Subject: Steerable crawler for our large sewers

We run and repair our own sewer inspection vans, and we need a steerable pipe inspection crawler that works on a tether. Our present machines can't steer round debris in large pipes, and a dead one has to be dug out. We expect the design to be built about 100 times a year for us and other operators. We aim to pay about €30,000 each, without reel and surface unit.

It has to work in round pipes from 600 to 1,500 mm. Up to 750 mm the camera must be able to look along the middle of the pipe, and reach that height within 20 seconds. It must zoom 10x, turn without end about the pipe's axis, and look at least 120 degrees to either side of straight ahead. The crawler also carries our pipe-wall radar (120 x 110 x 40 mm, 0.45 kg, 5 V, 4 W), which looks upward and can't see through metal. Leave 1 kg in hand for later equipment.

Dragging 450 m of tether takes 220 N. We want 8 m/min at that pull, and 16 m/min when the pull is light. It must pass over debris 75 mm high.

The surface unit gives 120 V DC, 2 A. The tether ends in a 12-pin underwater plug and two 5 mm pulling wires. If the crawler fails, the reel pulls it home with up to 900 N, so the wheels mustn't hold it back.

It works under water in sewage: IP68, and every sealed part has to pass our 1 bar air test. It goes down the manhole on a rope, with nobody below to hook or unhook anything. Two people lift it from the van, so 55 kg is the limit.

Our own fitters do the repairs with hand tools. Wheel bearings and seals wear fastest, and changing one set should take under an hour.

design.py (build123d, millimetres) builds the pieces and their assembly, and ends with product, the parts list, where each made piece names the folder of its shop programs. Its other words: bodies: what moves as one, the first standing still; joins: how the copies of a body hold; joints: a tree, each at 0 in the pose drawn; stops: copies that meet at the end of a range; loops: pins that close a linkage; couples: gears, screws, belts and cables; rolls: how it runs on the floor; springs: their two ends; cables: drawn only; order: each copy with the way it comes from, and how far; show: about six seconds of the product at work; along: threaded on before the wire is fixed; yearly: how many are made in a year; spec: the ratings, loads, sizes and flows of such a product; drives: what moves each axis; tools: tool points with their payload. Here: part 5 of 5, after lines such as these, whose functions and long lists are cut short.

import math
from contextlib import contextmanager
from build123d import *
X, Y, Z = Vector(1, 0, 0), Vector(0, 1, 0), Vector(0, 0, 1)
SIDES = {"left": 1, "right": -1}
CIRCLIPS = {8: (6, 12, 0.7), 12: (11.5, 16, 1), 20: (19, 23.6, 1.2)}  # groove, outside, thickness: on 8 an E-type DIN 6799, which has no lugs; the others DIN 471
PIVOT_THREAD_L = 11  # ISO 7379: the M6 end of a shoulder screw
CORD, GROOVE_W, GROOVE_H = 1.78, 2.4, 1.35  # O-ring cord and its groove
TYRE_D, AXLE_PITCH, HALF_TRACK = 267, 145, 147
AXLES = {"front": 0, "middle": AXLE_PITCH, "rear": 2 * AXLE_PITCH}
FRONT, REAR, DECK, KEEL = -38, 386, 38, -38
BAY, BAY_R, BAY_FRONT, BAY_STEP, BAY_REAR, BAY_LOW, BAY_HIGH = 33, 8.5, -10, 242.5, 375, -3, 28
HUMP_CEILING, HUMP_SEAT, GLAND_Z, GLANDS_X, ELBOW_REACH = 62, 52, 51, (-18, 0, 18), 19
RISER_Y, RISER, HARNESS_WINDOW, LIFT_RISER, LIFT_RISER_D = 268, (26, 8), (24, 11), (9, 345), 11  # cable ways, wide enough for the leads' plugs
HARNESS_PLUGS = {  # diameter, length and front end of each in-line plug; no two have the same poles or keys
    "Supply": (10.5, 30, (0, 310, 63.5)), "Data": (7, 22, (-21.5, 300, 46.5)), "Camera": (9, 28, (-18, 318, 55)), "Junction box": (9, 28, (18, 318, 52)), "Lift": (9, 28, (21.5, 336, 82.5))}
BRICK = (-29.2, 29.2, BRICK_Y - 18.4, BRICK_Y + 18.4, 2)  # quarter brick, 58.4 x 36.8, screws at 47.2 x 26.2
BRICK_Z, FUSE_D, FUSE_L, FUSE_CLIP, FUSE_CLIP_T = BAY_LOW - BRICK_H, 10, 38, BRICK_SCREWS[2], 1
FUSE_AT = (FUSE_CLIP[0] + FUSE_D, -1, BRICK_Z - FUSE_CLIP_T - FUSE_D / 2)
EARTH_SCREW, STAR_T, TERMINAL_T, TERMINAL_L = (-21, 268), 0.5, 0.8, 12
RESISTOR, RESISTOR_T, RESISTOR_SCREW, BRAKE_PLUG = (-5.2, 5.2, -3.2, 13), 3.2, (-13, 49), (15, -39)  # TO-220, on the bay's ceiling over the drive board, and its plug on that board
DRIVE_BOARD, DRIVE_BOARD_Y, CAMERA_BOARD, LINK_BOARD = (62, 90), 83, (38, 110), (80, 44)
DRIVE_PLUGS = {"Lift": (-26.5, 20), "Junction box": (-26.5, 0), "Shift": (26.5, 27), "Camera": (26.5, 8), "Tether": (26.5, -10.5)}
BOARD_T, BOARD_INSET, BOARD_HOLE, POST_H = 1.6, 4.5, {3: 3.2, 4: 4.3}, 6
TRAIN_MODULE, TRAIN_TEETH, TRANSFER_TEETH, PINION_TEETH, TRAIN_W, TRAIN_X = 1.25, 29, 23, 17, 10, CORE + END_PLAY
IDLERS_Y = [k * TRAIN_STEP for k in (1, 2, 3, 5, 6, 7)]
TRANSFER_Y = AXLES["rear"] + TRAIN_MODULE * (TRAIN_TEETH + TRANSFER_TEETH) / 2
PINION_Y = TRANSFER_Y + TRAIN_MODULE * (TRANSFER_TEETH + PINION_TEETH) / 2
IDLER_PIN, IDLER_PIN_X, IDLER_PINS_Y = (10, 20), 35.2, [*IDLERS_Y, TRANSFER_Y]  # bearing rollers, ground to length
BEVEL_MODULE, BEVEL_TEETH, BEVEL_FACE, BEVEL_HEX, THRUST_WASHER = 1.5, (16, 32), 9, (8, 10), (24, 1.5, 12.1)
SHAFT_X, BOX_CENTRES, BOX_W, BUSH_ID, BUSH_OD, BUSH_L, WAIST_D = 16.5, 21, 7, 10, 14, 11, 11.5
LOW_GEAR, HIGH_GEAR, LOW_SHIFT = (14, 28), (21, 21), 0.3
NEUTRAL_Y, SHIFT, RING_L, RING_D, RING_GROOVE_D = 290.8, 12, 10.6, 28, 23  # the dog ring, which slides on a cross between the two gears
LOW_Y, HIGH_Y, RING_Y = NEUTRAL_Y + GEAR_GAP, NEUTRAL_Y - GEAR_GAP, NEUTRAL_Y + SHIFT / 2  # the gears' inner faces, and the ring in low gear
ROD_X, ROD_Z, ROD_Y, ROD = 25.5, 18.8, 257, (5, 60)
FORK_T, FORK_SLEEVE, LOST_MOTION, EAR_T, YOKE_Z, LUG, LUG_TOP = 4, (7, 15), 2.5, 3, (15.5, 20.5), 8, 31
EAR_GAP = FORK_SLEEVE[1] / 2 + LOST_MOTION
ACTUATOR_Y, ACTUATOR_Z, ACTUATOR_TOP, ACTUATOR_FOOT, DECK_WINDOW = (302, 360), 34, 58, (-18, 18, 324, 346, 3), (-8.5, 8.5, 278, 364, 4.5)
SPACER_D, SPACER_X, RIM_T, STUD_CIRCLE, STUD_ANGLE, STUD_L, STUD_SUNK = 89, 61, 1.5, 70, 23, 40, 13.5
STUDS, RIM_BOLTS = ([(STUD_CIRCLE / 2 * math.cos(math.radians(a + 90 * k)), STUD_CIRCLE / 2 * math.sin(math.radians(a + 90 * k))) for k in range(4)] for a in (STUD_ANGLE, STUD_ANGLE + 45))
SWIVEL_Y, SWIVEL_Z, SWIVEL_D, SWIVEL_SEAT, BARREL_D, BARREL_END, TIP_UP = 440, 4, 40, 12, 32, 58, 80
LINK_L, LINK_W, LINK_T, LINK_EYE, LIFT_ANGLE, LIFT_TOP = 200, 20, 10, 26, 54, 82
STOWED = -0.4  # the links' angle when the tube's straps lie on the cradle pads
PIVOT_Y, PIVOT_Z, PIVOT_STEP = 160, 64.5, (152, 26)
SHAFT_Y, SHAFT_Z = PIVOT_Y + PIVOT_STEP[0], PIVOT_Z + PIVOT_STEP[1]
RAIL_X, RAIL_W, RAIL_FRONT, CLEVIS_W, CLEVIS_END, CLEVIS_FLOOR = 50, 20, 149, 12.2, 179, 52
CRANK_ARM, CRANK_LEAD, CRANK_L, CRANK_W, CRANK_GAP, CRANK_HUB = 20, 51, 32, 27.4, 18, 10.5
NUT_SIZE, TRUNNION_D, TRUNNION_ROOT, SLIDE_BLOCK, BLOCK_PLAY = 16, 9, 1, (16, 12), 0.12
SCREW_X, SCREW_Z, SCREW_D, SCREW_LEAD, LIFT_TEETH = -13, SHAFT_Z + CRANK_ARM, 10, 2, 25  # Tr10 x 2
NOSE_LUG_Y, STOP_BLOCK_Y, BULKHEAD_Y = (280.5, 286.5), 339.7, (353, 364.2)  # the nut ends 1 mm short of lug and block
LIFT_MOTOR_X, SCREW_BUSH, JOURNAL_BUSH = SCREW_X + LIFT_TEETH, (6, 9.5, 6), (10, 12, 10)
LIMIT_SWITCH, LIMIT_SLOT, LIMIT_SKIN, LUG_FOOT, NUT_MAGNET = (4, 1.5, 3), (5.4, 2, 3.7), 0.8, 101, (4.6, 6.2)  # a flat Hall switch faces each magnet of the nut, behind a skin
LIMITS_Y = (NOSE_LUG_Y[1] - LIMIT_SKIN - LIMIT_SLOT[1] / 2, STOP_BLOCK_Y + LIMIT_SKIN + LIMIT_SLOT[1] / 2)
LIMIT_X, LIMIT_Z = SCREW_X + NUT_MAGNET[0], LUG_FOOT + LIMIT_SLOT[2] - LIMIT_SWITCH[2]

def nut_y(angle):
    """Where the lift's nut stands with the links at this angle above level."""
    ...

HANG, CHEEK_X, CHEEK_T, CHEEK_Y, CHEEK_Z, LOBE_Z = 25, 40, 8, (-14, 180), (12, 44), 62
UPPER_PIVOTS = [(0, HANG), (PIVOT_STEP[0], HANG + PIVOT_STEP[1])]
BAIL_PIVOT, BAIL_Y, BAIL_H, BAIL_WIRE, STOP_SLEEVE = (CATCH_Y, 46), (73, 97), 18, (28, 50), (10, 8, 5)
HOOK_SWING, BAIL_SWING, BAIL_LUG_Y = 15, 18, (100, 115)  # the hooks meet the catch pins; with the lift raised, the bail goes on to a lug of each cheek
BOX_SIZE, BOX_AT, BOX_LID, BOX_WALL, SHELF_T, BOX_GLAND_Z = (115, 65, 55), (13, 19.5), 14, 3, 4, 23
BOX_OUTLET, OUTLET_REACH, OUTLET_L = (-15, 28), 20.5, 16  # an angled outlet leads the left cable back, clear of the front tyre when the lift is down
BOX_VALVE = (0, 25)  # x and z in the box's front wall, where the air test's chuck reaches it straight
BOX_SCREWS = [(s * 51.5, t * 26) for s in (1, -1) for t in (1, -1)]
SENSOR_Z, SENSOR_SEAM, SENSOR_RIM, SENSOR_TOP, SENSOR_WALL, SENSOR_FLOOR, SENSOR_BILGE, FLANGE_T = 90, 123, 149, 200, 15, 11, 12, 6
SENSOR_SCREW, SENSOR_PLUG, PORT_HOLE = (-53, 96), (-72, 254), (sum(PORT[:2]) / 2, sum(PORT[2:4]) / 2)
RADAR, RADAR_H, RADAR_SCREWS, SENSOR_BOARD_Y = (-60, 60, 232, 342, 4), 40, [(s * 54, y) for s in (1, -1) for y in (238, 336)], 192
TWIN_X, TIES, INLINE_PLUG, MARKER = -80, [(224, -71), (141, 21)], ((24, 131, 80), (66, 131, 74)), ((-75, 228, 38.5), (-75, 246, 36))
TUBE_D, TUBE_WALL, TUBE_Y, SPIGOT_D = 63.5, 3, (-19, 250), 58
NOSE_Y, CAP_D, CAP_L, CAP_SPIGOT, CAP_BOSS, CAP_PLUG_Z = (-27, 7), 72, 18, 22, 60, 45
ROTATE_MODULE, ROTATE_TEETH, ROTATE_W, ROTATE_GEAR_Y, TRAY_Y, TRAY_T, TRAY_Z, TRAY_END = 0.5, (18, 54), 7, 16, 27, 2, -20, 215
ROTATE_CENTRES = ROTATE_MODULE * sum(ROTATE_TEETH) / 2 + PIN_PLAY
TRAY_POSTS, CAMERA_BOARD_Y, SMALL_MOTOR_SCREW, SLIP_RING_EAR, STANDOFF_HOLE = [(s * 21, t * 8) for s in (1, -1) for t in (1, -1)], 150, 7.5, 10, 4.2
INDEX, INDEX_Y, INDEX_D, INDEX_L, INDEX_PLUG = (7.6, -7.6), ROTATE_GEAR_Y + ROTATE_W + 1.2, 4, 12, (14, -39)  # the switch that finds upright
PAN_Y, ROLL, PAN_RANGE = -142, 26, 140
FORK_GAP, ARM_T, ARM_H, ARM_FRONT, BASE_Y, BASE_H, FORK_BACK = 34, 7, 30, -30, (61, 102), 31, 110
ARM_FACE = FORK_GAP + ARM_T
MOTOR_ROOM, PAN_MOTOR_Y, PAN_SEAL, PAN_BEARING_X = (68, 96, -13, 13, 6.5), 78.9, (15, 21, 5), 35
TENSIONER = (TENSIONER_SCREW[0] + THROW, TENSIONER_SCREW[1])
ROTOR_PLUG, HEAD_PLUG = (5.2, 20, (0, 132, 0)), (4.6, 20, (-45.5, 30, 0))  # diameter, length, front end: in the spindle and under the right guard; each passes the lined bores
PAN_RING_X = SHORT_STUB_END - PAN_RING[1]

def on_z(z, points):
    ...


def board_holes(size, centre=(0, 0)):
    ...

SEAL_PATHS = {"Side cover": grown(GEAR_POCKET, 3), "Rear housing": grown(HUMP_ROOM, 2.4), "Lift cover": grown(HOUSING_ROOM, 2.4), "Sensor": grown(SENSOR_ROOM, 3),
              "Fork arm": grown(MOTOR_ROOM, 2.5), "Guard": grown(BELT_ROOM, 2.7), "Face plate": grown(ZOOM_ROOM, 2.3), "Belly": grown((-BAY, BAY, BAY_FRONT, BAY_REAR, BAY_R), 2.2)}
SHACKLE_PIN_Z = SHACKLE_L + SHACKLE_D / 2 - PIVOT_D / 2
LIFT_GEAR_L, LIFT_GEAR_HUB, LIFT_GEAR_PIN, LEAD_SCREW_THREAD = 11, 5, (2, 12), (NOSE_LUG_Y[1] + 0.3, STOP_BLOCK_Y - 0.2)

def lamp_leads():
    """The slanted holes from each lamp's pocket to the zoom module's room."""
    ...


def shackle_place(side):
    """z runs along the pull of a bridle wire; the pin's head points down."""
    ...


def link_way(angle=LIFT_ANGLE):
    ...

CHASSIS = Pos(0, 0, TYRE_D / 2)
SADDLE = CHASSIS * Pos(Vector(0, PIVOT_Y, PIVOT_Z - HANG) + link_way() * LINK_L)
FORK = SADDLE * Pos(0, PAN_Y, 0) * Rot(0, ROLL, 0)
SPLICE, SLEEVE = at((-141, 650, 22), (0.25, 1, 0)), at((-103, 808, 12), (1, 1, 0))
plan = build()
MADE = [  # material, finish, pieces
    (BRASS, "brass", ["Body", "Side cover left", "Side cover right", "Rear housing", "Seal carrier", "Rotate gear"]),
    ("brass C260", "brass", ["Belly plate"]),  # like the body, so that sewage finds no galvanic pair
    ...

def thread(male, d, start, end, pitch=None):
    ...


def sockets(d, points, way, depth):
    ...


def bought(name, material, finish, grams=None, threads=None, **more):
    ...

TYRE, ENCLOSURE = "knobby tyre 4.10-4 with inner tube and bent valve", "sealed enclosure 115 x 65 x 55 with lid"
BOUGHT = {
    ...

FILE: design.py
    **{f"Sealing screw M{m}x{length}": bought(f"self-sealing button screw M{m} x {length} with O-ring", "stainless steel", "stainless steel", threads=[thread(True, m, (0, 0, 0), (0, 0, -length))])
       for m, length in ((4, 4), (6, 8))},
    "Steel sunk screw M3x12": {"bought": "ISO10642 M3x12", "finish": "blackened steel"},  # class 10.9
    "Splice chamber": bought("tether splice chamber", "stainless steel", "#3a3a38 steel", 450),
    "Tether sleeve": bought("tether strain-relief sleeve", "stainless steel", "stainless steel", 90),
    "Junction box": bought(ENCLOSURE, "aluminium", "#b9bfba paint", 170, sockets(3, on_z(BOX_WALL + POST_H, board_holes(LINK_BOARD)), -Z, POST_H)
                           + sockets(12, [(-BOX_SIZE[0] / 2, 0, BOX_GLAND_Z)], X, BOX_WALL) + sockets(12, [(BOX_SIZE[0] / 2, *BOX_OUTLET)], -X, BOX_WALL)
                           + sockets(6, [(BOX_VALVE[0], -BOX_SIZE[1] / 2, BOX_VALVE[1])], Y, BOX_WALL)),
    "Junction box lid": bought(ENCLOSURE, "aluminium", "#b9bfba paint", 90, sockets(4, on_z(BOX_SIZE[2] - BOX_LID, BOX_SCREWS), Z, 9)),
    "Radar module": bought("ultra-wideband radar module 5 V 4 W with antennas", "aluminium", "aluminium", 450),
    "Zoom module": bought("colour block camera, 10x zoom, 12 V 2 W", "ABS", "#0c0c10 plastic", 80),
    "Lens window": bought("sapphire window 30 x 2.5", "glass", "clear"),
    "LED": bought("white power LED 3 V 1 W on a round board with a notch for its leads", "aluminium", "#f4f0dc plastic", 2),
    "Wide washer M5": bought("DIN 9021 washer M5", "stainless steel", "stainless steel"),
    "Standoff M3x8": {"bought": "STANDOFF M3x8"}, "Stud M8x40": {"bought": "ROD M8x40", "finish": "zinc steel"},
    "Magnet": {"bought": "MAGNET 2x2"},
    "Circlip 8": {"bought": f"DIN6799 {CIRCLIPS[8][0]}", "material": "spring steel", "finish": "blackened steel", "flexible": True},
    **{f"Lock nut M{m}": {"bought": f"ISO7040 M{m}", "finish": "stainless steel"} for m in (6, 8)},
    **{f"Pin {size}": bought(f"hardened dowel pin ISO 8734 {size}", "steel", "steel") for size in ("3x30", "4x16", "5x60", "5x65")},
    "Pin 5x16": bought("hardened stainless dowel pin ISO 8734 5x16", "stainless steel", "stainless steel"),  # this and the next are wet
    **{f"Pin {size}": bought(f"stainless pin {size}, one end knurled", "stainless steel", "stainless steel") for size in ("3x8", "3x12", "5x8", "8x20", "8x80")},
}


def standard_part(name):
    kind, _, size = name.rpartition(" ")
    if norm := {"Cap screw": "ISO4762", "Button screw": "ISO7380", "Sunk screw": "ISO10642", "Set screw": "ISO4026"}.get(kind):
        return {"bought": f"{norm} {size}", "finish": "stainless steel"}
    if name.startswith("Bearing"):
        return {"bought": "BEARING " + name.split()[1]}
    if kind == "O-ring":
        return {"bought": f"ORING {size}x{CORD}", "material": "rubber NBR"}
    if size == "seal":
        u0, u1, v0, v1, r = SEAL_PATHS[kind]
        return bought(f"O-ring {round((2 * (u1 - u0 + v1 - v0) - 8 * r) / math.pi + 2 * r - CORD)} x {CORD} NBR", "rubber NBR", "black rubber")
    if kind == "Cable bush":
        return bought(f"cable bush {size}, PTFE sleeving", "PTFE", "white plastic")
    if kind == "Post":
        m, length = map(int, size[1:].split("x"))
        return bought(f"hexagon spacer {size}, male and female", "brass", "brass", threads=[thread(True, m, (0, 0, 0), (0, 0, -6)), *sockets(m, [(0, 0, length)], -Z, min(length - 0.5, 7))])
    return {"Needle bearing": bought(f"drawn cup needle bearing {size}", "steel", "steel"), "Circlip": bought(f"circlip DIN 471 {size}", "spring steel", "blackened steel", flexible=True),
            "Cable edging": bought(f"cable grommet strip, cut for a slot {size}", "PTFE", "white plastic"),
            "Shoulder screw": bought(f"shoulder screw ISO 7379 {size} M6", "stainless steel", "stainless steel", threads=[thread(True, 6, (0, 0, 0), (0, 0, -PIVOT_THREAD_L))])}[kind]


pieces = {name: {"folder": name.lower().replace(" ", "_"), "material": material, "finish": finish} for material, finish, names in MADE for name in names}
pieces |= {name: BOUGHT.get(name) or standard_part(name) for name in plan.places if name not in pieces}
pieces["Lead screw"]["threads"] = [thread(True, SCREW_D, *[(0, 0, z) for z in LEAD_SCREW_THREAD], SCREW_LEAD)]
pieces["Lift nut"]["threads"] = [thread(False, SCREW_D, (0, 0, -NUT_SIZE / 2), (0, 0, NUT_SIZE / 2), SCREW_LEAD)]
pieces["Connector barrel"]["threads"] = [thread(True, 20, (0, 0, 0), (0, 0, SWIVEL_SEAT - 3), 1.5)]
pieces["Hub spacer"]["threads"] = sockets(8, on_z(HALF_TRACK - RIM_T, STUDS), -Z, STUD_SUNK + 2)
pieces["Swivel"]["threads"] = [thread(False, 20, (SWIVEL_SEAT, 0, 0), (-2, 0, 0), 1.5)]


def spot(frame, *point):
    return [round(v, 3) for v in (frame * Pos(*point)).position]


def hinge(name, on, moves, frame, point, axis, **more):
    return {"name": name, "type": "hinge", "on": on, "moves": moves, "at": spot(frame, *point), "axis": list((frame * Pos(axis)).position - frame.position), **more}


def slide(name, on, moves, point, travel, axis=Y, **more):
    return {"name": name, "type": "slide", "on": on, "moves": moves, "at": spot(CHASSIS, *point), "axis": list(axis), "range": travel, **more}


def member(piece, body):
    return next(c for c in plan.bodies[body] if c.rpartition("-")[0] == piece)


def mesh(follows, drive, ratio, follower, driver):
    return {"follows": follows, "drive": drive, "ratio": ratio, "between": [member(*follower), member(*driver)]}


def slot_reach(y):
    """How far out in the crank's slot the slide blocks stand, with the nut at y."""
    return math.hypot(CRANK_ARM, y - SHAFT_Y)


NUT_Y = nut_y(LIFT_ANGLE)

joints = [
    hinge("lift", "chassis", "rear links", CHASSIS, (0, SHAFT_Y, SHAFT_Z), -X, range=[STOWED - LIFT_ANGLE, LIFT_TOP - LIFT_ANGLE]),
    hinge("saddle", "rear links", "saddle", SADDLE, (0, *UPPER_PIVOTS[1]), X),
    hinge("rotate", "saddle", "fork", SADDLE, (0, NOSE_Y[0], 0), Y),
    hinge("pan", "fork", "head", FORK, (0, 0, 0), X, range=[-PAN_RANGE, PAN_RANGE]),
    hinge("rotate motor", "saddle", "rotate motor", SADDLE, (0, ROTATE_GEAR_Y, ROTATE_CENTRES), Y),
    hinge("pan motor", "fork", "pan motor", FORK, (FORK_GAP, PAN_MOTOR_Y, 0), X),
    slide("lift nut", "chassis", "lift nut", (SCREW_X, NUT_Y, SCREW_Z), [nut_y(STOWED) - NUT_Y, nut_y(LIFT_TOP) - NUT_Y]),
    hinge("lift screw", "chassis", "lift screw", CHASSIS, (SCREW_X, BULKHEAD_Y[1], SCREW_Z), Y),
    hinge("lift motor", "chassis", "lift motor", CHASSIS, (LIFT_MOTOR_X, BULKHEAD_Y[0], SCREW_Z), Y),
    hinge("tensioner", "fork", "tensioner", FORK, (ARM_FACE, *TENSIONER), X),
    slide("shift", "chassis", "yoke", (0, RING_Y, ROD_Z), [-SHIFT, 0]),  # low gear at 0, freewheel half way, high gear at the end
    hinge("tip-up", "chassis", "swivel", CHASSIS, (0, SWIVEL_Y, SWIVEL_Z), X, range=[0, TIP_UP]),  # it rests on its lower stop pin, and follows the tether
    hinge("bail", "saddle", "bail", SADDLE, (0, *BAIL_PIVOT), -X, range=[0, BAIL_SWING]),  # the hoist's pull shuts the hooks; when the wire goes slack, the bail falls back and opens them
]
couples = [
    mesh("rotate motor", "rotate", -ROTATE_TEETH[1] / ROTATE_TEETH[0], ("Rotate pinion", "rotate motor"), ("Rotate gear", "fork")),
    {"follows": "pan motor", "drive": "pan", "between": ["Motor pulley-1", "Pan pulley-1"], "belt": "Pan belt-1"},
    {"follows": "tensioner", "drive": "pan", "between": ["Bearing 688 outer ring-1", "Pan pulley-1"], "belt": "Pan belt-1"},
    mesh("lift screw", "lift nut", -360 / SCREW_LEAD, ("Lead screw", "lift screw"), ("Lift nut", "lift nut")),
    mesh("lift motor", "lift screw", -1, ("Lift gear", "lift motor"), ("Lift gear", "lift screw")),
]
loops, springs = [], []
drives = [
    {"joint": "lift", "by": ["Lift motor-1", "Lift motor shaft-1"], "rated": 25, "peak": 32, "speed": 5.5},
    {"joint": "rotate", "by": [member("Camera motor", "saddle"), "Rotate motor shaft-1"], "rated": 1.5, "peak": 2, "speed": 45},
    {"joint": "pan", "by": [member("Camera motor", "fork"), "Pan motor shaft-1"], "rated": 1, "peak": 1.2, "speed": 60},
    {"joint": "shift", "by": ["Shift actuator-1", "Shift rod-1"], "rated": 300, "peak": 400, "speed": 3},
]
for k, (name, s) in enumerate(SIDES.items(), 1):
    idlers = [(f"{name} idler {n}", f"{name} idler {n}", "Idler", y, TRAIN_TEETH) for n, y in enumerate(IDLERS_Y, 1)]
    axles = [(f"{name} drive" if axle == "rear" else f"{name} {axle} axle", f"{name} {axle} axle", "Axle gear", y, TRAIN_TEETH) for axle, y in AXLES.items()]
    forward = sorted(idlers + axles, key=lambda gear: -gear[3])
    back = [forward[0], (*[f"{name} idler {len(IDLER_PINS_Y)}"] * 2, "Transfer idler", TRANSFER_Y, TRANSFER_TEETH), (*[f"{name} pinion"] * 2, "Pinion shaft", PINION_Y, PINION_TEETH)]
    joints += [hinge(joint, "chassis", body, CHASSIS, (s * (TRAIN_X + TRAIN_W / 2), y, 0), X) for joint, body, _, y, _ in forward + back[1:]]
    couples += [mesh(b[0], a[0], -a[4] / b[4], (b[2], b[1]), (a[2], a[1])) for train in (forward, back) for a, b in zip(train, train[1:])]
    nut, block = (SCREW_X + s * CRANK_GAP / 2, NUT_Y, SCREW_Z), f"{name} slide block"
    joints += [hinge(f"{name} output", "chassis", f"{name} output", CHASSIS, (s * SHAFT_X, LOW_Y, 0), Y),
               hinge(f"{name} input", "chassis", f"{name} input", CHASSIS, (s * SHAFT_X, LOW_Y, -BOX_CENTRES), Y),
               hinge(f"{name} low gear", "chassis", f"{name} low gear", CHASSIS, (s * SHAFT_X, LOW_Y, 0), Y),
               hinge(f"{name} high gear", "chassis", f"{name} high gear", CHASSIS, (s * SHAFT_X, HIGH_Y, 0), Y),
               slide(f"{name} fork", "yoke", f"{name} fork", (s * ROD_X, RING_Y, ROD_Z), [-LOST_MOTION, LOST_MOTION], after={"shift": -SHIFT / 2}),
               hinge(f"{name} dog ring", f"{name} fork", f"{name} dog ring", CHASSIS, (s * SHAFT_X, RING_Y, 0), Y),
               hinge(f"{name} front link", "chassis", f"{name} front link", CHASSIS, (s * RAIL_X, PIVOT_Y, PIVOT_Z), -X),
               slide(block, "rear links", block, nut, [slot_reach(y) - slot_reach(NUT_Y) for y in (SHAFT_Y, nut_y(LIFT_TOP))], link_way(LIFT_ANGLE + CRANK_LEAD))]
    couples += [mesh(f"{name} output", f"{name} pinion", s * BEVEL_TEETH[1] / BEVEL_TEETH[0], ("Bevel pinion", f"{name} output"), ("Bevel wheel", f"{name} pinion")),
                mesh(f"{name} dog ring", f"{name} output", 1, ("Dog ring", f"{name} dog ring"), ("Output shaft", f"{name} output")),
                mesh(f"{name} low gear", f"{name} dog ring", 1, ("Low gear", f"{name} low gear"), ("Dog ring", f"{name} dog ring")),
                mesh(f"{name} input", f"{name} low gear", -LOW_GEAR[1] / LOW_GEAR[0], ("Input shaft", f"{name} input"), ("Low gear", f"{name} low gear")),
                mesh(f"{name} high gear", f"{name} input", -HIGH_GEAR[0] / HIGH_GEAR[1], ("High gear", f"{name} high gear"), ("Input shaft", f"{name} input"))]
    loops += [{"between": [f"{name} front link", "saddle"], "at": spot(SADDLE, s * RAIL_X, *UPPER_PIVOTS[0]), "axis": list(X)}, {"between": [block, "lift nut"], "at": spot(CHASSIS, *nut), "axis": list(X)}]
    springs += [{"copy": f"Fork spring-{2 * k - (t > 0)}", "from": ["yoke", spot(CHASSIS, s * ROD_X, RING_Y + t * EAR_GAP, ROD_Z)], "to": [f"{name} fork", spot(CHASSIS, s * ROD_X, RING_Y + t * FORK_T / 2, ROD_Z)]}
                for t in (1, -1)]
    drives.append({"joint": f"{name} drive", "by": [f"Drive motor-{k}", f"Drive motor shaft-{k}"], "rated": 18, "peak": 25, "speed": 66})  # in low gear, 703:1


def lead(d, finish, *runs):
    """A cable through runs of (body, frame, points)."""
    points = [(body, Vector(spot(frame, *p))) for body, frame, run in runs for p in run]
    ways = [(points[min(k + 1, len(points) - 1)][1] - points[max(k - 1, 0)][1]).normalized() for k in range(len(points))]
    return {"d": d, "finish": finish, "through": [[body, list(p), [round(v, 3) for v in way]] for (body, p), way in zip(points, ways)]}


def twin(dx):
    """One of the two leads that are tied together along the right rear link."""
    low, high = TIES
    return "rear links", SADDLE, [(TWIN_X + dx, y, z) for y, z in ((246, -108), (230, -91), low, (216, -48), (195, -29), (158, 1), high)]


def harness(x, z, plug, riser):
    """From a plug of the drive board between the motors, through the motor plate, and up the riser at x = riser."""
    u, v = -DRIVE_PLUGS[plug][0], DRIVE_BOARD_Y + DRIVE_PLUGS[plug][1]
    return [(u, v, -16), (0.85 * u, v + 2, -25 + z), (0.3 * u, (v + 124) / 2, -25 + z), (x, 128, -17 + z), (x, 142, -8 + z), (x, 200, -8 + z), (x, 238, -8 + z), (x, 254, -6.3 + z), (x, 264, -2 + z),
            ((x + riser) / 2, RISER_Y, 9), (riser, RISER_Y, 22), (riser, RISER_Y, 40)]


def slack(off):
    """From the plug in the spindle round a loop behind the pan motor, which lets that plug be drawn 45 out."""
    return [Vector(ROTOR_PLUG[2]) + Z * off, (0, 100, off), (3, 93.5, -2 - off), (12, 92, -7 - off), (22, 92, -6 - off), (26 + off, 92, 1), (20, 92, 8 + off), (0, 91.5, 8 + off)]


def bail_end(side):
    """An end of the lifting wire, from its stop sleeve forward through the bail."""
    return [(side * BAIL_WIRE[0], y, BAIL_WIRE[1]) for y in (BAIL_Y[1] + STOP_SLEEVE[1], sum(BAIL_Y) / 2, BAIL_Y[0] + 3, BAIL_Y[0])]


def eye(side):
    """The eye of a bridle wire, round the pin of its shackle."""
    return [spot(CHASSIS * shackle_place(side), 0, side * u, SHACKLE_PIN_Z + v) for u, v in ((2, 22), (7, 7), (5.5, -3), (0, -6), (-5.5, -3), (-7, 7), (-2, 22))]


def inline(share):
    """A point on the axis of the in-line plug, which is moulded over the ends of two leads."""
    start, end = map(Vector, INLINE_PLUG)
    return start + (end - start) * share


def plug_end(name, rear=False, off=0):
    """Where a lead enters one of the harness's plugs, or a point so far off that end."""
    _, length, front = HARNESS_PLUGS[name]
    return Vector(front) + Y * (length + off if rear else -off)


YELLOW, RED, EARTH, DARK, WIRE = "#f2c21e plastic", "#b02018 plastic", "green-yellow plastic", "#2a241e rubber", "stainless steel"
BOX = SADDLE * Pos(*BOX_AT, CHEEK_Z[1] + SHELF_T)
TIP = [(0, SWIVEL_Y + 8, SWIVEL_Z), (0, SWIVEL_Y + BARREL_END - 12, SWIVEL_Z)]
PIGTAIL = [(0, 422, 6), (4, 413, 1), (14, 411, -8), (14, 409, -22), (0, 407, -29), (-14, 405, -22), (-15, 404, -6), (-6, 404, 9),  # a loop that lets the rear housing rise 100
           *[(0, REAR + ELBOW_REACH - u, GLAND_Z - v) for u, v in ((0, 29), (0, 20), (0, 7), (2, 2), (7, 0))]]
PLUG_END = SWIVEL_Y + BARREL_END + 58

# Supply: 120 V DC, 2 A, on the tether from the surface unit, whose latching stop button cuts it, and with it every drive.
#   120 V: tether, pigtail, elbow gland, the supply plug, which fits no other, in-line fuse of 3.15 A, converter, which insulates.
#   The tether's earth passes the supply plug's leading contact, and ends on a screw of its own in the body.
#   24 V, 8.3 A: converter to drive board J1, fuse F1 of 10 A. 5 V: a regulator on each board. The converter's heat goes through the body into the water.
#   Brake chopper: over 26.6 V the drive board switches the 4.7 ohm resistor on J9 across the rail (5.7 A, against 5 A from both wheel bridges). It needs no tether:
#   a dead crawler that is winched in gear feeds it with 35 W at most before its tyres skid, and its controller, thus woken, shifts to freewheel.
#   Tether data: an RS-485 pair and a video pair in the pigtail, through the data plug to drive board J8. The drives stop when it is silent for 0.5 s.
# Drive board: left and right drive motor (1.7 A, peak 2.5 A) and their encoders on J2 and J3; lift motor (0.5 A, limited to 0.64 A), its encoder and its two Hall switches, each with an input of its own, on J4;
#   shift actuator (0.3 A, peak 0.6 A) and its potentiometer on J5; one H-bridge each. The wheel bridges lose 1.6 W each at their peak, through the gap pad into the body.
#   24 V and RS-485 go on through J6 to the camera (fuse F2, 1.5 A) and J7 to the junction box (fuse F3, 1 A). All peaks together are 7.4 A.
#   No brakes: the lift's screw locks itself. A Hall switch trips about 1 mm before each end of the nut's travel, and the lower is its zero; pan finds its zero at a stop, rotate at its Hall switch.
#   Every lead that enters the rear housing or leaves it for the lift parts at an in-line plug, so that each housing comes off by itself.
# Camera board: 24 V, 0.8 A on J1; rotate motor and encoder on J2; through the slip ring on J3 and the rotor plug: pan motor and encoder, and through the head plug and the pan slip ring (7 of its 8 ways) zoom module and four lamps in series; Hall switch on J4.
# Link boards: 24 V, 0.3 A and RS-485 on J1, passed on through J2, from the junction box to the sensor housing; there J3 feeds the radar module with 5 V, 0.8 A.
#   The same board serves both places, so J3 in the box and J2 in the housing stay empty.
cables = [
    lead(10, DARK, ("chassis", SLEEVE, [(0, 0, 56), (0, 0, 80)]), ("chassis", Location(), [(-10, 905, 5), (30, 935, 5)])),
    lead(10, DARK, ("chassis", SPLICE, [(0, 0, 130)]), ("chassis", SLEEVE, [(0, 0, 0)])),
    lead(8, DARK, ("swivel", CHASSIS, [(0, PLUG_END, SWIVEL_Z), (0, PLUG_END + 12, SWIVEL_Z)]),
         ("chassis", Location(), [(6, 606, 130), (24, 640, 106), (38, 652, 66), (24, 640, 28), (-14, 614, 16), (-50, 594, 22), (-86, 583, 28), (-122, 588, 28), (-143, 614, 22)]),
         ("chassis", SPLICE, [(0, 0, 0)])),  # its bow is the slack for the connector to tip up
    lead(5, WIRE, ("chassis", Location(), [*eye(-1), (-45, 520, 66), (-100, 552, 32), (-141, 569, 22), (-170, 576, 30), (-185, 600, 44), (-172, 645, 50), (-140, 686, 54), (-97, 696, 50),
                                           (-76, 724, 34), (-96, 760, 22)])),
    lead(5, WIRE, ("chassis", Location(), [*eye(1), (2, 526, 62), (-80, 562, 20), (-128, 600, 5), (-160, 618, 12), (-173, 645, 30), (-152, 672, 52), (-122, 680, 56), (-88, 690, 44),
                                           (-70, 722, 26), (-94, 764, 16)])),
    lead(4, DARK, ("swivel", CHASSIS, TIP[::-1]), ("chassis", CHASSIS, [*PIGTAIL, (0, 378, GLAND_Z), (0, 367.5, 57.2), plug_end("Supply", True, 17), plug_end("Supply", True)])),
    lead(4, DARK, ("chassis", CHASSIS, [plug_end("Supply"), plug_end("Supply", off=20), (0, 275, 57), *harness(0, 2, "Tether", 0)[:3:-1], (0, 130, -14), (-2, 123, -26), (-7, 111, -31), (-12, 70, -31),
                                        (-13.6, 50, -25), Vector(FUSE_AT) + Y * FUSE_L])),  # the 120 V pair keeps its sheath as far as the converter
    lead(4, DARK, ("chassis", CHASSIS, [FUSE_AT, (-11, -6, -23), (-4, -7, -23), (2, -3, -21), (3, 0, BRICK_Z)])),
    lead(2, EARTH, ("chassis", CHASSIS, [plug_end("Supply"), (-3, 301, 65), (-7, 288, 65), (-10, 274, 60), (-15, 267, 55), (-22, 272, 55), (-23, 284, 57), (-23, 293, 52), (-22, 291, 43),
                                         (EARTH_SCREW[0], EARTH_SCREW[1] + TERMINAL_L, DECK + STAR_T + 2)])),  # with more slack than the supply's pair, so that it is never the one that goes taut
    lead(2, RED, ("chassis", CHASSIS, [(RESISTOR_SCREW[0], RESISTOR_SCREW[1] + RESISTOR[3], BAY_LOW - 1.6), (-11, 68, -4.6), (-4, 68, -4.6), (-2, 58, -4.6), (-2, 42, -5), (-2, 35.5, -10), (-4, 36, -21), (-11, 41, -24), (-BRAKE_PLUG[0], DRIVE_BOARD_Y + BRAKE_PLUG[1], -19)])),
    lead(3, RED, ("chassis", CHASSIS, [(12, BRICK[3], -14), (12, 39, -14.5), (12, 46, -12)])),
    lead(1.5, DARK, ("chassis", CHASSIS, [*harness(0, -1, "Tether", 3), (1, 274, 46), (-8, 282, 46), (-16, 291, 46.5), plug_end("Data")])),
    lead(1.5, DARK, ("chassis", CHASSIS, [plug_end("Data", True), plug_end("Data", True, 20), (-14, 360, 46), (-5, 370, 48), (0, 378, GLAND_Z - 2)])),  # the pigtail's data and video pairs
    *[lead(4, RED, ("chassis", CHASSIS, [(s * SHAFT_X, 134, -BOX_CENTRES), (s * 14, 127, -23), (s * 10.5, 122, -16)])) for s in (1, -1)],
    lead(2, RED, ("chassis", CHASSIS, [*harness(-1.5, -3, "Shift", -3.5), (-3.5, 276, 49), (-2, 290, 50), (0, ACTUATOR_Y[0], 50)])),
    lead(2.5, RED, ("chassis", CHASSIS, [*harness(1.5, -3, "Lift", 5.5), (7, 275, 56), (10, 292, 62), (10, 336, 62), (*LIFT_RISER, 70), (*LIFT_RISER, 78), (8, 353, 87), (8, 370, 88), (14, 379, 85),
                                         plug_end("Lift", True, 9), plug_end("Lift", True)])),  # the loop lets the lid be lifted as far as its plug
    lead(2.5, RED, ("chassis", CHASSIS, [plug_end("Lift"), (22, 328, 86), (24, 322, 96), (24, 312, 101), (23, 299, 99), (18, 290, 94.5), (LIFT_MOTOR_X, 289, SCREW_Z - 11)])),
    *[lead(1.2, DARK, ("chassis", CHASSIS, [(LIMIT_X, y, LIMIT_Z), (LIMIT_X + 1.2, y, LUG_FOOT - 1), *run, (15, 330, 86), plug_end("Lift", off=4), plug_end("Lift")]))
      for y, run in zip(LIMITS_Y, ([(-3, 283.2, 99.3), (2.5, 283.5, 99.3), (3.5, 290, 100), (4, 312, 99.5), (6, 322, 96)], [(-3, 342, 98.5), (3, 342, 97), (6, 338, 95)]))],
    *[lead(3, YELLOW, ("chassis", CHASSIS, [*harness(s * 3, 0, plug, s * 8.5), (s * 11, 276, 51), plug_end(plug, off=22), plug_end(plug)])) for s, plug in ((1, "Junction box"), (-1, "Camera"))],
    lead(5, YELLOW, ("chassis", CHASSIS, [plug_end("Camera", True), (GLANDS_X[0], 378, GLAND_Z), (GLANDS_X[0], 408, GLAND_Z), (-24, 423, 52), (-42, 431, 54), (-61, 423, 57), (-73, 400, 62), (-77, 350, 70), (-77.4, 312, 79)]), twin(2.6),
         ("saddle", SADDLE, [(-77, 134, 44), (-71, 130, 61), (-57, 129, 67), (-41, 131, 65), (-23, 138, 61), (-9, 157, 55), (-1, 188, 47), (0, TUBE_Y[1] - 26, CAP_PLUG_Z)])),
    lead(5, YELLOW, ("chassis", CHASSIS, [plug_end("Junction box", True), (GLANDS_X[2], 378, GLAND_Z), (GLANDS_X[2], 408, GLAND_Z), (12, 422, 56), (-6, 428, 63), (-42, 437, 63), (-66, 429, 62), (-79, 402, 65), (-83, 350, 71), (-82.6, 312, 80)]), twin(-2.6),
         ("saddle", SADDLE, [(-84, 131, 46), (-77, 123, 66), (-58, 121, 72), (-34, 121, 74), (-5, 121, 75), (13, 122, 86), (17, 117, 103), (6, 104, 113), (-10, 91, 111), (-40, 79, 101), (-72, 65, 85), (-91, 50, 67),
                             (-96, 34, 58), (-85, 21, 64)]), ("saddle", BOX, [(-79.5, 0, BOX_GLAND_Z), (-52, 0, BOX_GLAND_Z), (-38, 0, 19), (-30, 0, 11)])),
    lead(4, YELLOW, ("saddle", BOX, [(30, 0, 11), (36, -7, 22), (46, -14, 28), (BOX_SIZE[0] / 2 - BOX_WALL, *BOX_OUTLET)])),
    lead(4, YELLOW, ("saddle", BOX, [(BOX_SIZE[0] / 2 + OUTLET_REACH, BOX_OUTLET[0] + y, BOX_OUTLET[1]) for y in (OUTLET_L, OUTLET_L + 15)]), ("saddle", SADDLE, [(89, 80, 74), (87, 114, 72), (80, 127, 72.5), INLINE_PLUG[1], inline(0.9)])),
    lead(4, YELLOW, ("saddle", SADDLE, [inline(0.1), INLINE_PLUG[0], (8, 133, 82), (-12, 136, 83), (-33, 135, 83), (-46, 124, 83), (-42, 114, 81), (-26, 110, 80), (-4, 113, 83), (8, 124, 88), (0, 137, 89), (-20, 140, 88),
                                        (-44, 138, 87), (-57, 147, 83), (-62, 185, 60), (-71, 214, 43), *MARKER, (-73, 255, 46), (*SENSOR_PLUG, SENSOR_Z - 26)])),
    lead(3, RED, ("saddle", SADDLE, [(*SENSOR_PLUG, SENSOR_Z + 5), (*SENSOR_PLUG, 104), (-70, 246, 115), (-58, 215, 118), (-42, 196, 115), (-30, SENSOR_BOARD_Y, 109)])),
    lead(3, RED, ("saddle", SADDLE, [(0, SENSOR_BOARD_Y + 14, 109), (0, 217, 116), (0, RADAR[2], 118)])),
    lead(5, WIRE, ("bail", SADDLE, [*bail_end(-1), (-30, 63, 56), (-33, 61, 71), (-29, 68, 87), (-17, 70, 96), (6, 70, 110), (35, 70, 116), (55, 70, 108), (57, 66, 90), (42, 60, 70), (31, 63, 56), *bail_end(1)[::-1]])),
    *[lead(1.6, colour, ("saddle", SADDLE, [(x, TUBE_Y[1] + 5, CAP_PLUG_Z), (x, 258.5, 39), (x, 259, 22), (x, 254, 11), (x, 238, 5), (x, 208, 0), (3 * x, 196, -10)])) for x, colour in ((1, RED), (-1, DARK))],
    lead(2.5, RED, ("saddle", SADDLE, [(0, 85, ROTATE_CENTRES), (2, 94, 14), (6, 101, 2), (6, 104, -10)])),
    lead(2, RED, ("saddle", SADDLE, [(INDEX[0], INDEX_Y + INDEX_L, INDEX[1]), (9, 60, -8), (13, 100, -3), (INDEX_PLUG[0], CAMERA_BOARD_Y + INDEX_PLUG[1], -10)])),
    lead(3, RED, ("saddle", SADDLE, [(0, 57, 0), (-2, 80, 0), (-6, 97, -2), (-6, 104, -10)])),
    lead(3, RED, ("fork", FORK, [(0, 162, 0), Vector(ROTOR_PLUG[2]) + Y * ROTOR_PLUG[1]])),
    lead(2, RED, ("fork", FORK, [*slack(-1.1), (-22, 91, 4), (-28, 85, -2), (-22, PAN_MOTOR_Y, -4)])),
    lead(2, RED, ("fork", FORK, [*slack(1.1), (-23, 91, 6), (-30, 83, 2), (-38, PAN_MOTOR_Y, 0), (-44, 73, 0), (-45.5, 62, 0), Vector(HEAD_PLUG[2]) + Y * HEAD_PLUG[1]])),
    lead(2, RED, ("fork", FORK, [HEAD_PLUG[2], (-46, 20, 0), (-47.2, 11, 0), (-47.2, 6, 0), (-45.5, 1.8, 0), (-ARM_FACE, 0, 0), (-PAN_BEARING_X, 0, 0)])),
    lead(2, RED, ("head", FORK, [(-PAN_RING_X, 0, 0), (-25, 0, 0), (-20.8, 1.8, 0), (-19, 6, 0), (-18.6, 12, 0), (-16, 18, 0)])),
    *[lead(1, RED, ("head", FORK, [Vector(point), Vector(point) + way * 23, Vector(point) + way * 24 + Y * 4, Vector(point) + way * 26 + Y * 12])) for point, way in lamp_leads()],
]

product = {
    "name": "Steerable pipe inspection crawler",
    "yearly": 100,
    "pieces": pieces,
    "bodies": plan.bodies,
    "joins": plan.joins,
    "joints": joints,
    "stops": [{"joint": "tip-up", "at": angle, "between": ["Connector barrel-1", f"Pin 8x80-{k}"]} for k, angle in ((1, 0), (2, TIP_UP))]
    + [{"joint": "pan", "at": s * PAN_RANGE, "between": ["Pin 3x8-1", "Fork arm-1"]} for s in (1, -1)]
    + [{"joint": "bail", "at": angle, "between": ["Lifting bail-1", "Saddle cheek left-1"]} for angle in (0, BAIL_SWING)]
    + [{"joint": "lift", "at": STOWED - LIFT_ANGLE, "between": ["Tube strap-1", "Cradle pad-1"]}],
    "loops": loops,
    "couples": couples,
    "springs": springs,
    "drives": drives,
    "rolls": {"along": list(-Y), "wheels": [[f"{name} {joint}", member("Tyre", f"{name} {axle} axle")] for name in SIDES for joint, axle in (("drive", "rear"), ("front axle", "front"))]},
    "tools": [{"on": "Camera tube-1", "at": spot(SADDLE, 0, 60, 0), "payload_kg": 1}],
    "cables": cables,
    "order": plan.steps,
    "show": [{"move": {"roll": 300, "rotate": -ROLL}, "seconds": 1.5}, {"move": {"lift": LIFT_TOP - LIFT_ANGLE, "pan": -80}, "seconds": 1}, {"light": True, "seconds": 0.3},
             {"move": {"rotate": 360 - ROLL}, "seconds": 2}, {"move": {"lift": -LIFT_ANGLE, "pan": 0}, "seconds": 1.5}],
    "spec": {"grams": 41800, "volts": 120, "ip": 68,
             "loads": [{"on": "Lifting bail-1", "newtons": 470, "way": list(Z)}, {"on": "Pin 8x80-1", "newtons": 900, "way": list(Y)},  # lowered by its bail, with the lift stowed and the hooks shut; pulled home by its bridle
                       {"in": "Sensor cover-1", "bar": 1}, {"in": "Belly plate-1", "bar": 1}, {"in": "Camera tube-1", "bar": 1}]},  # the leak test
}
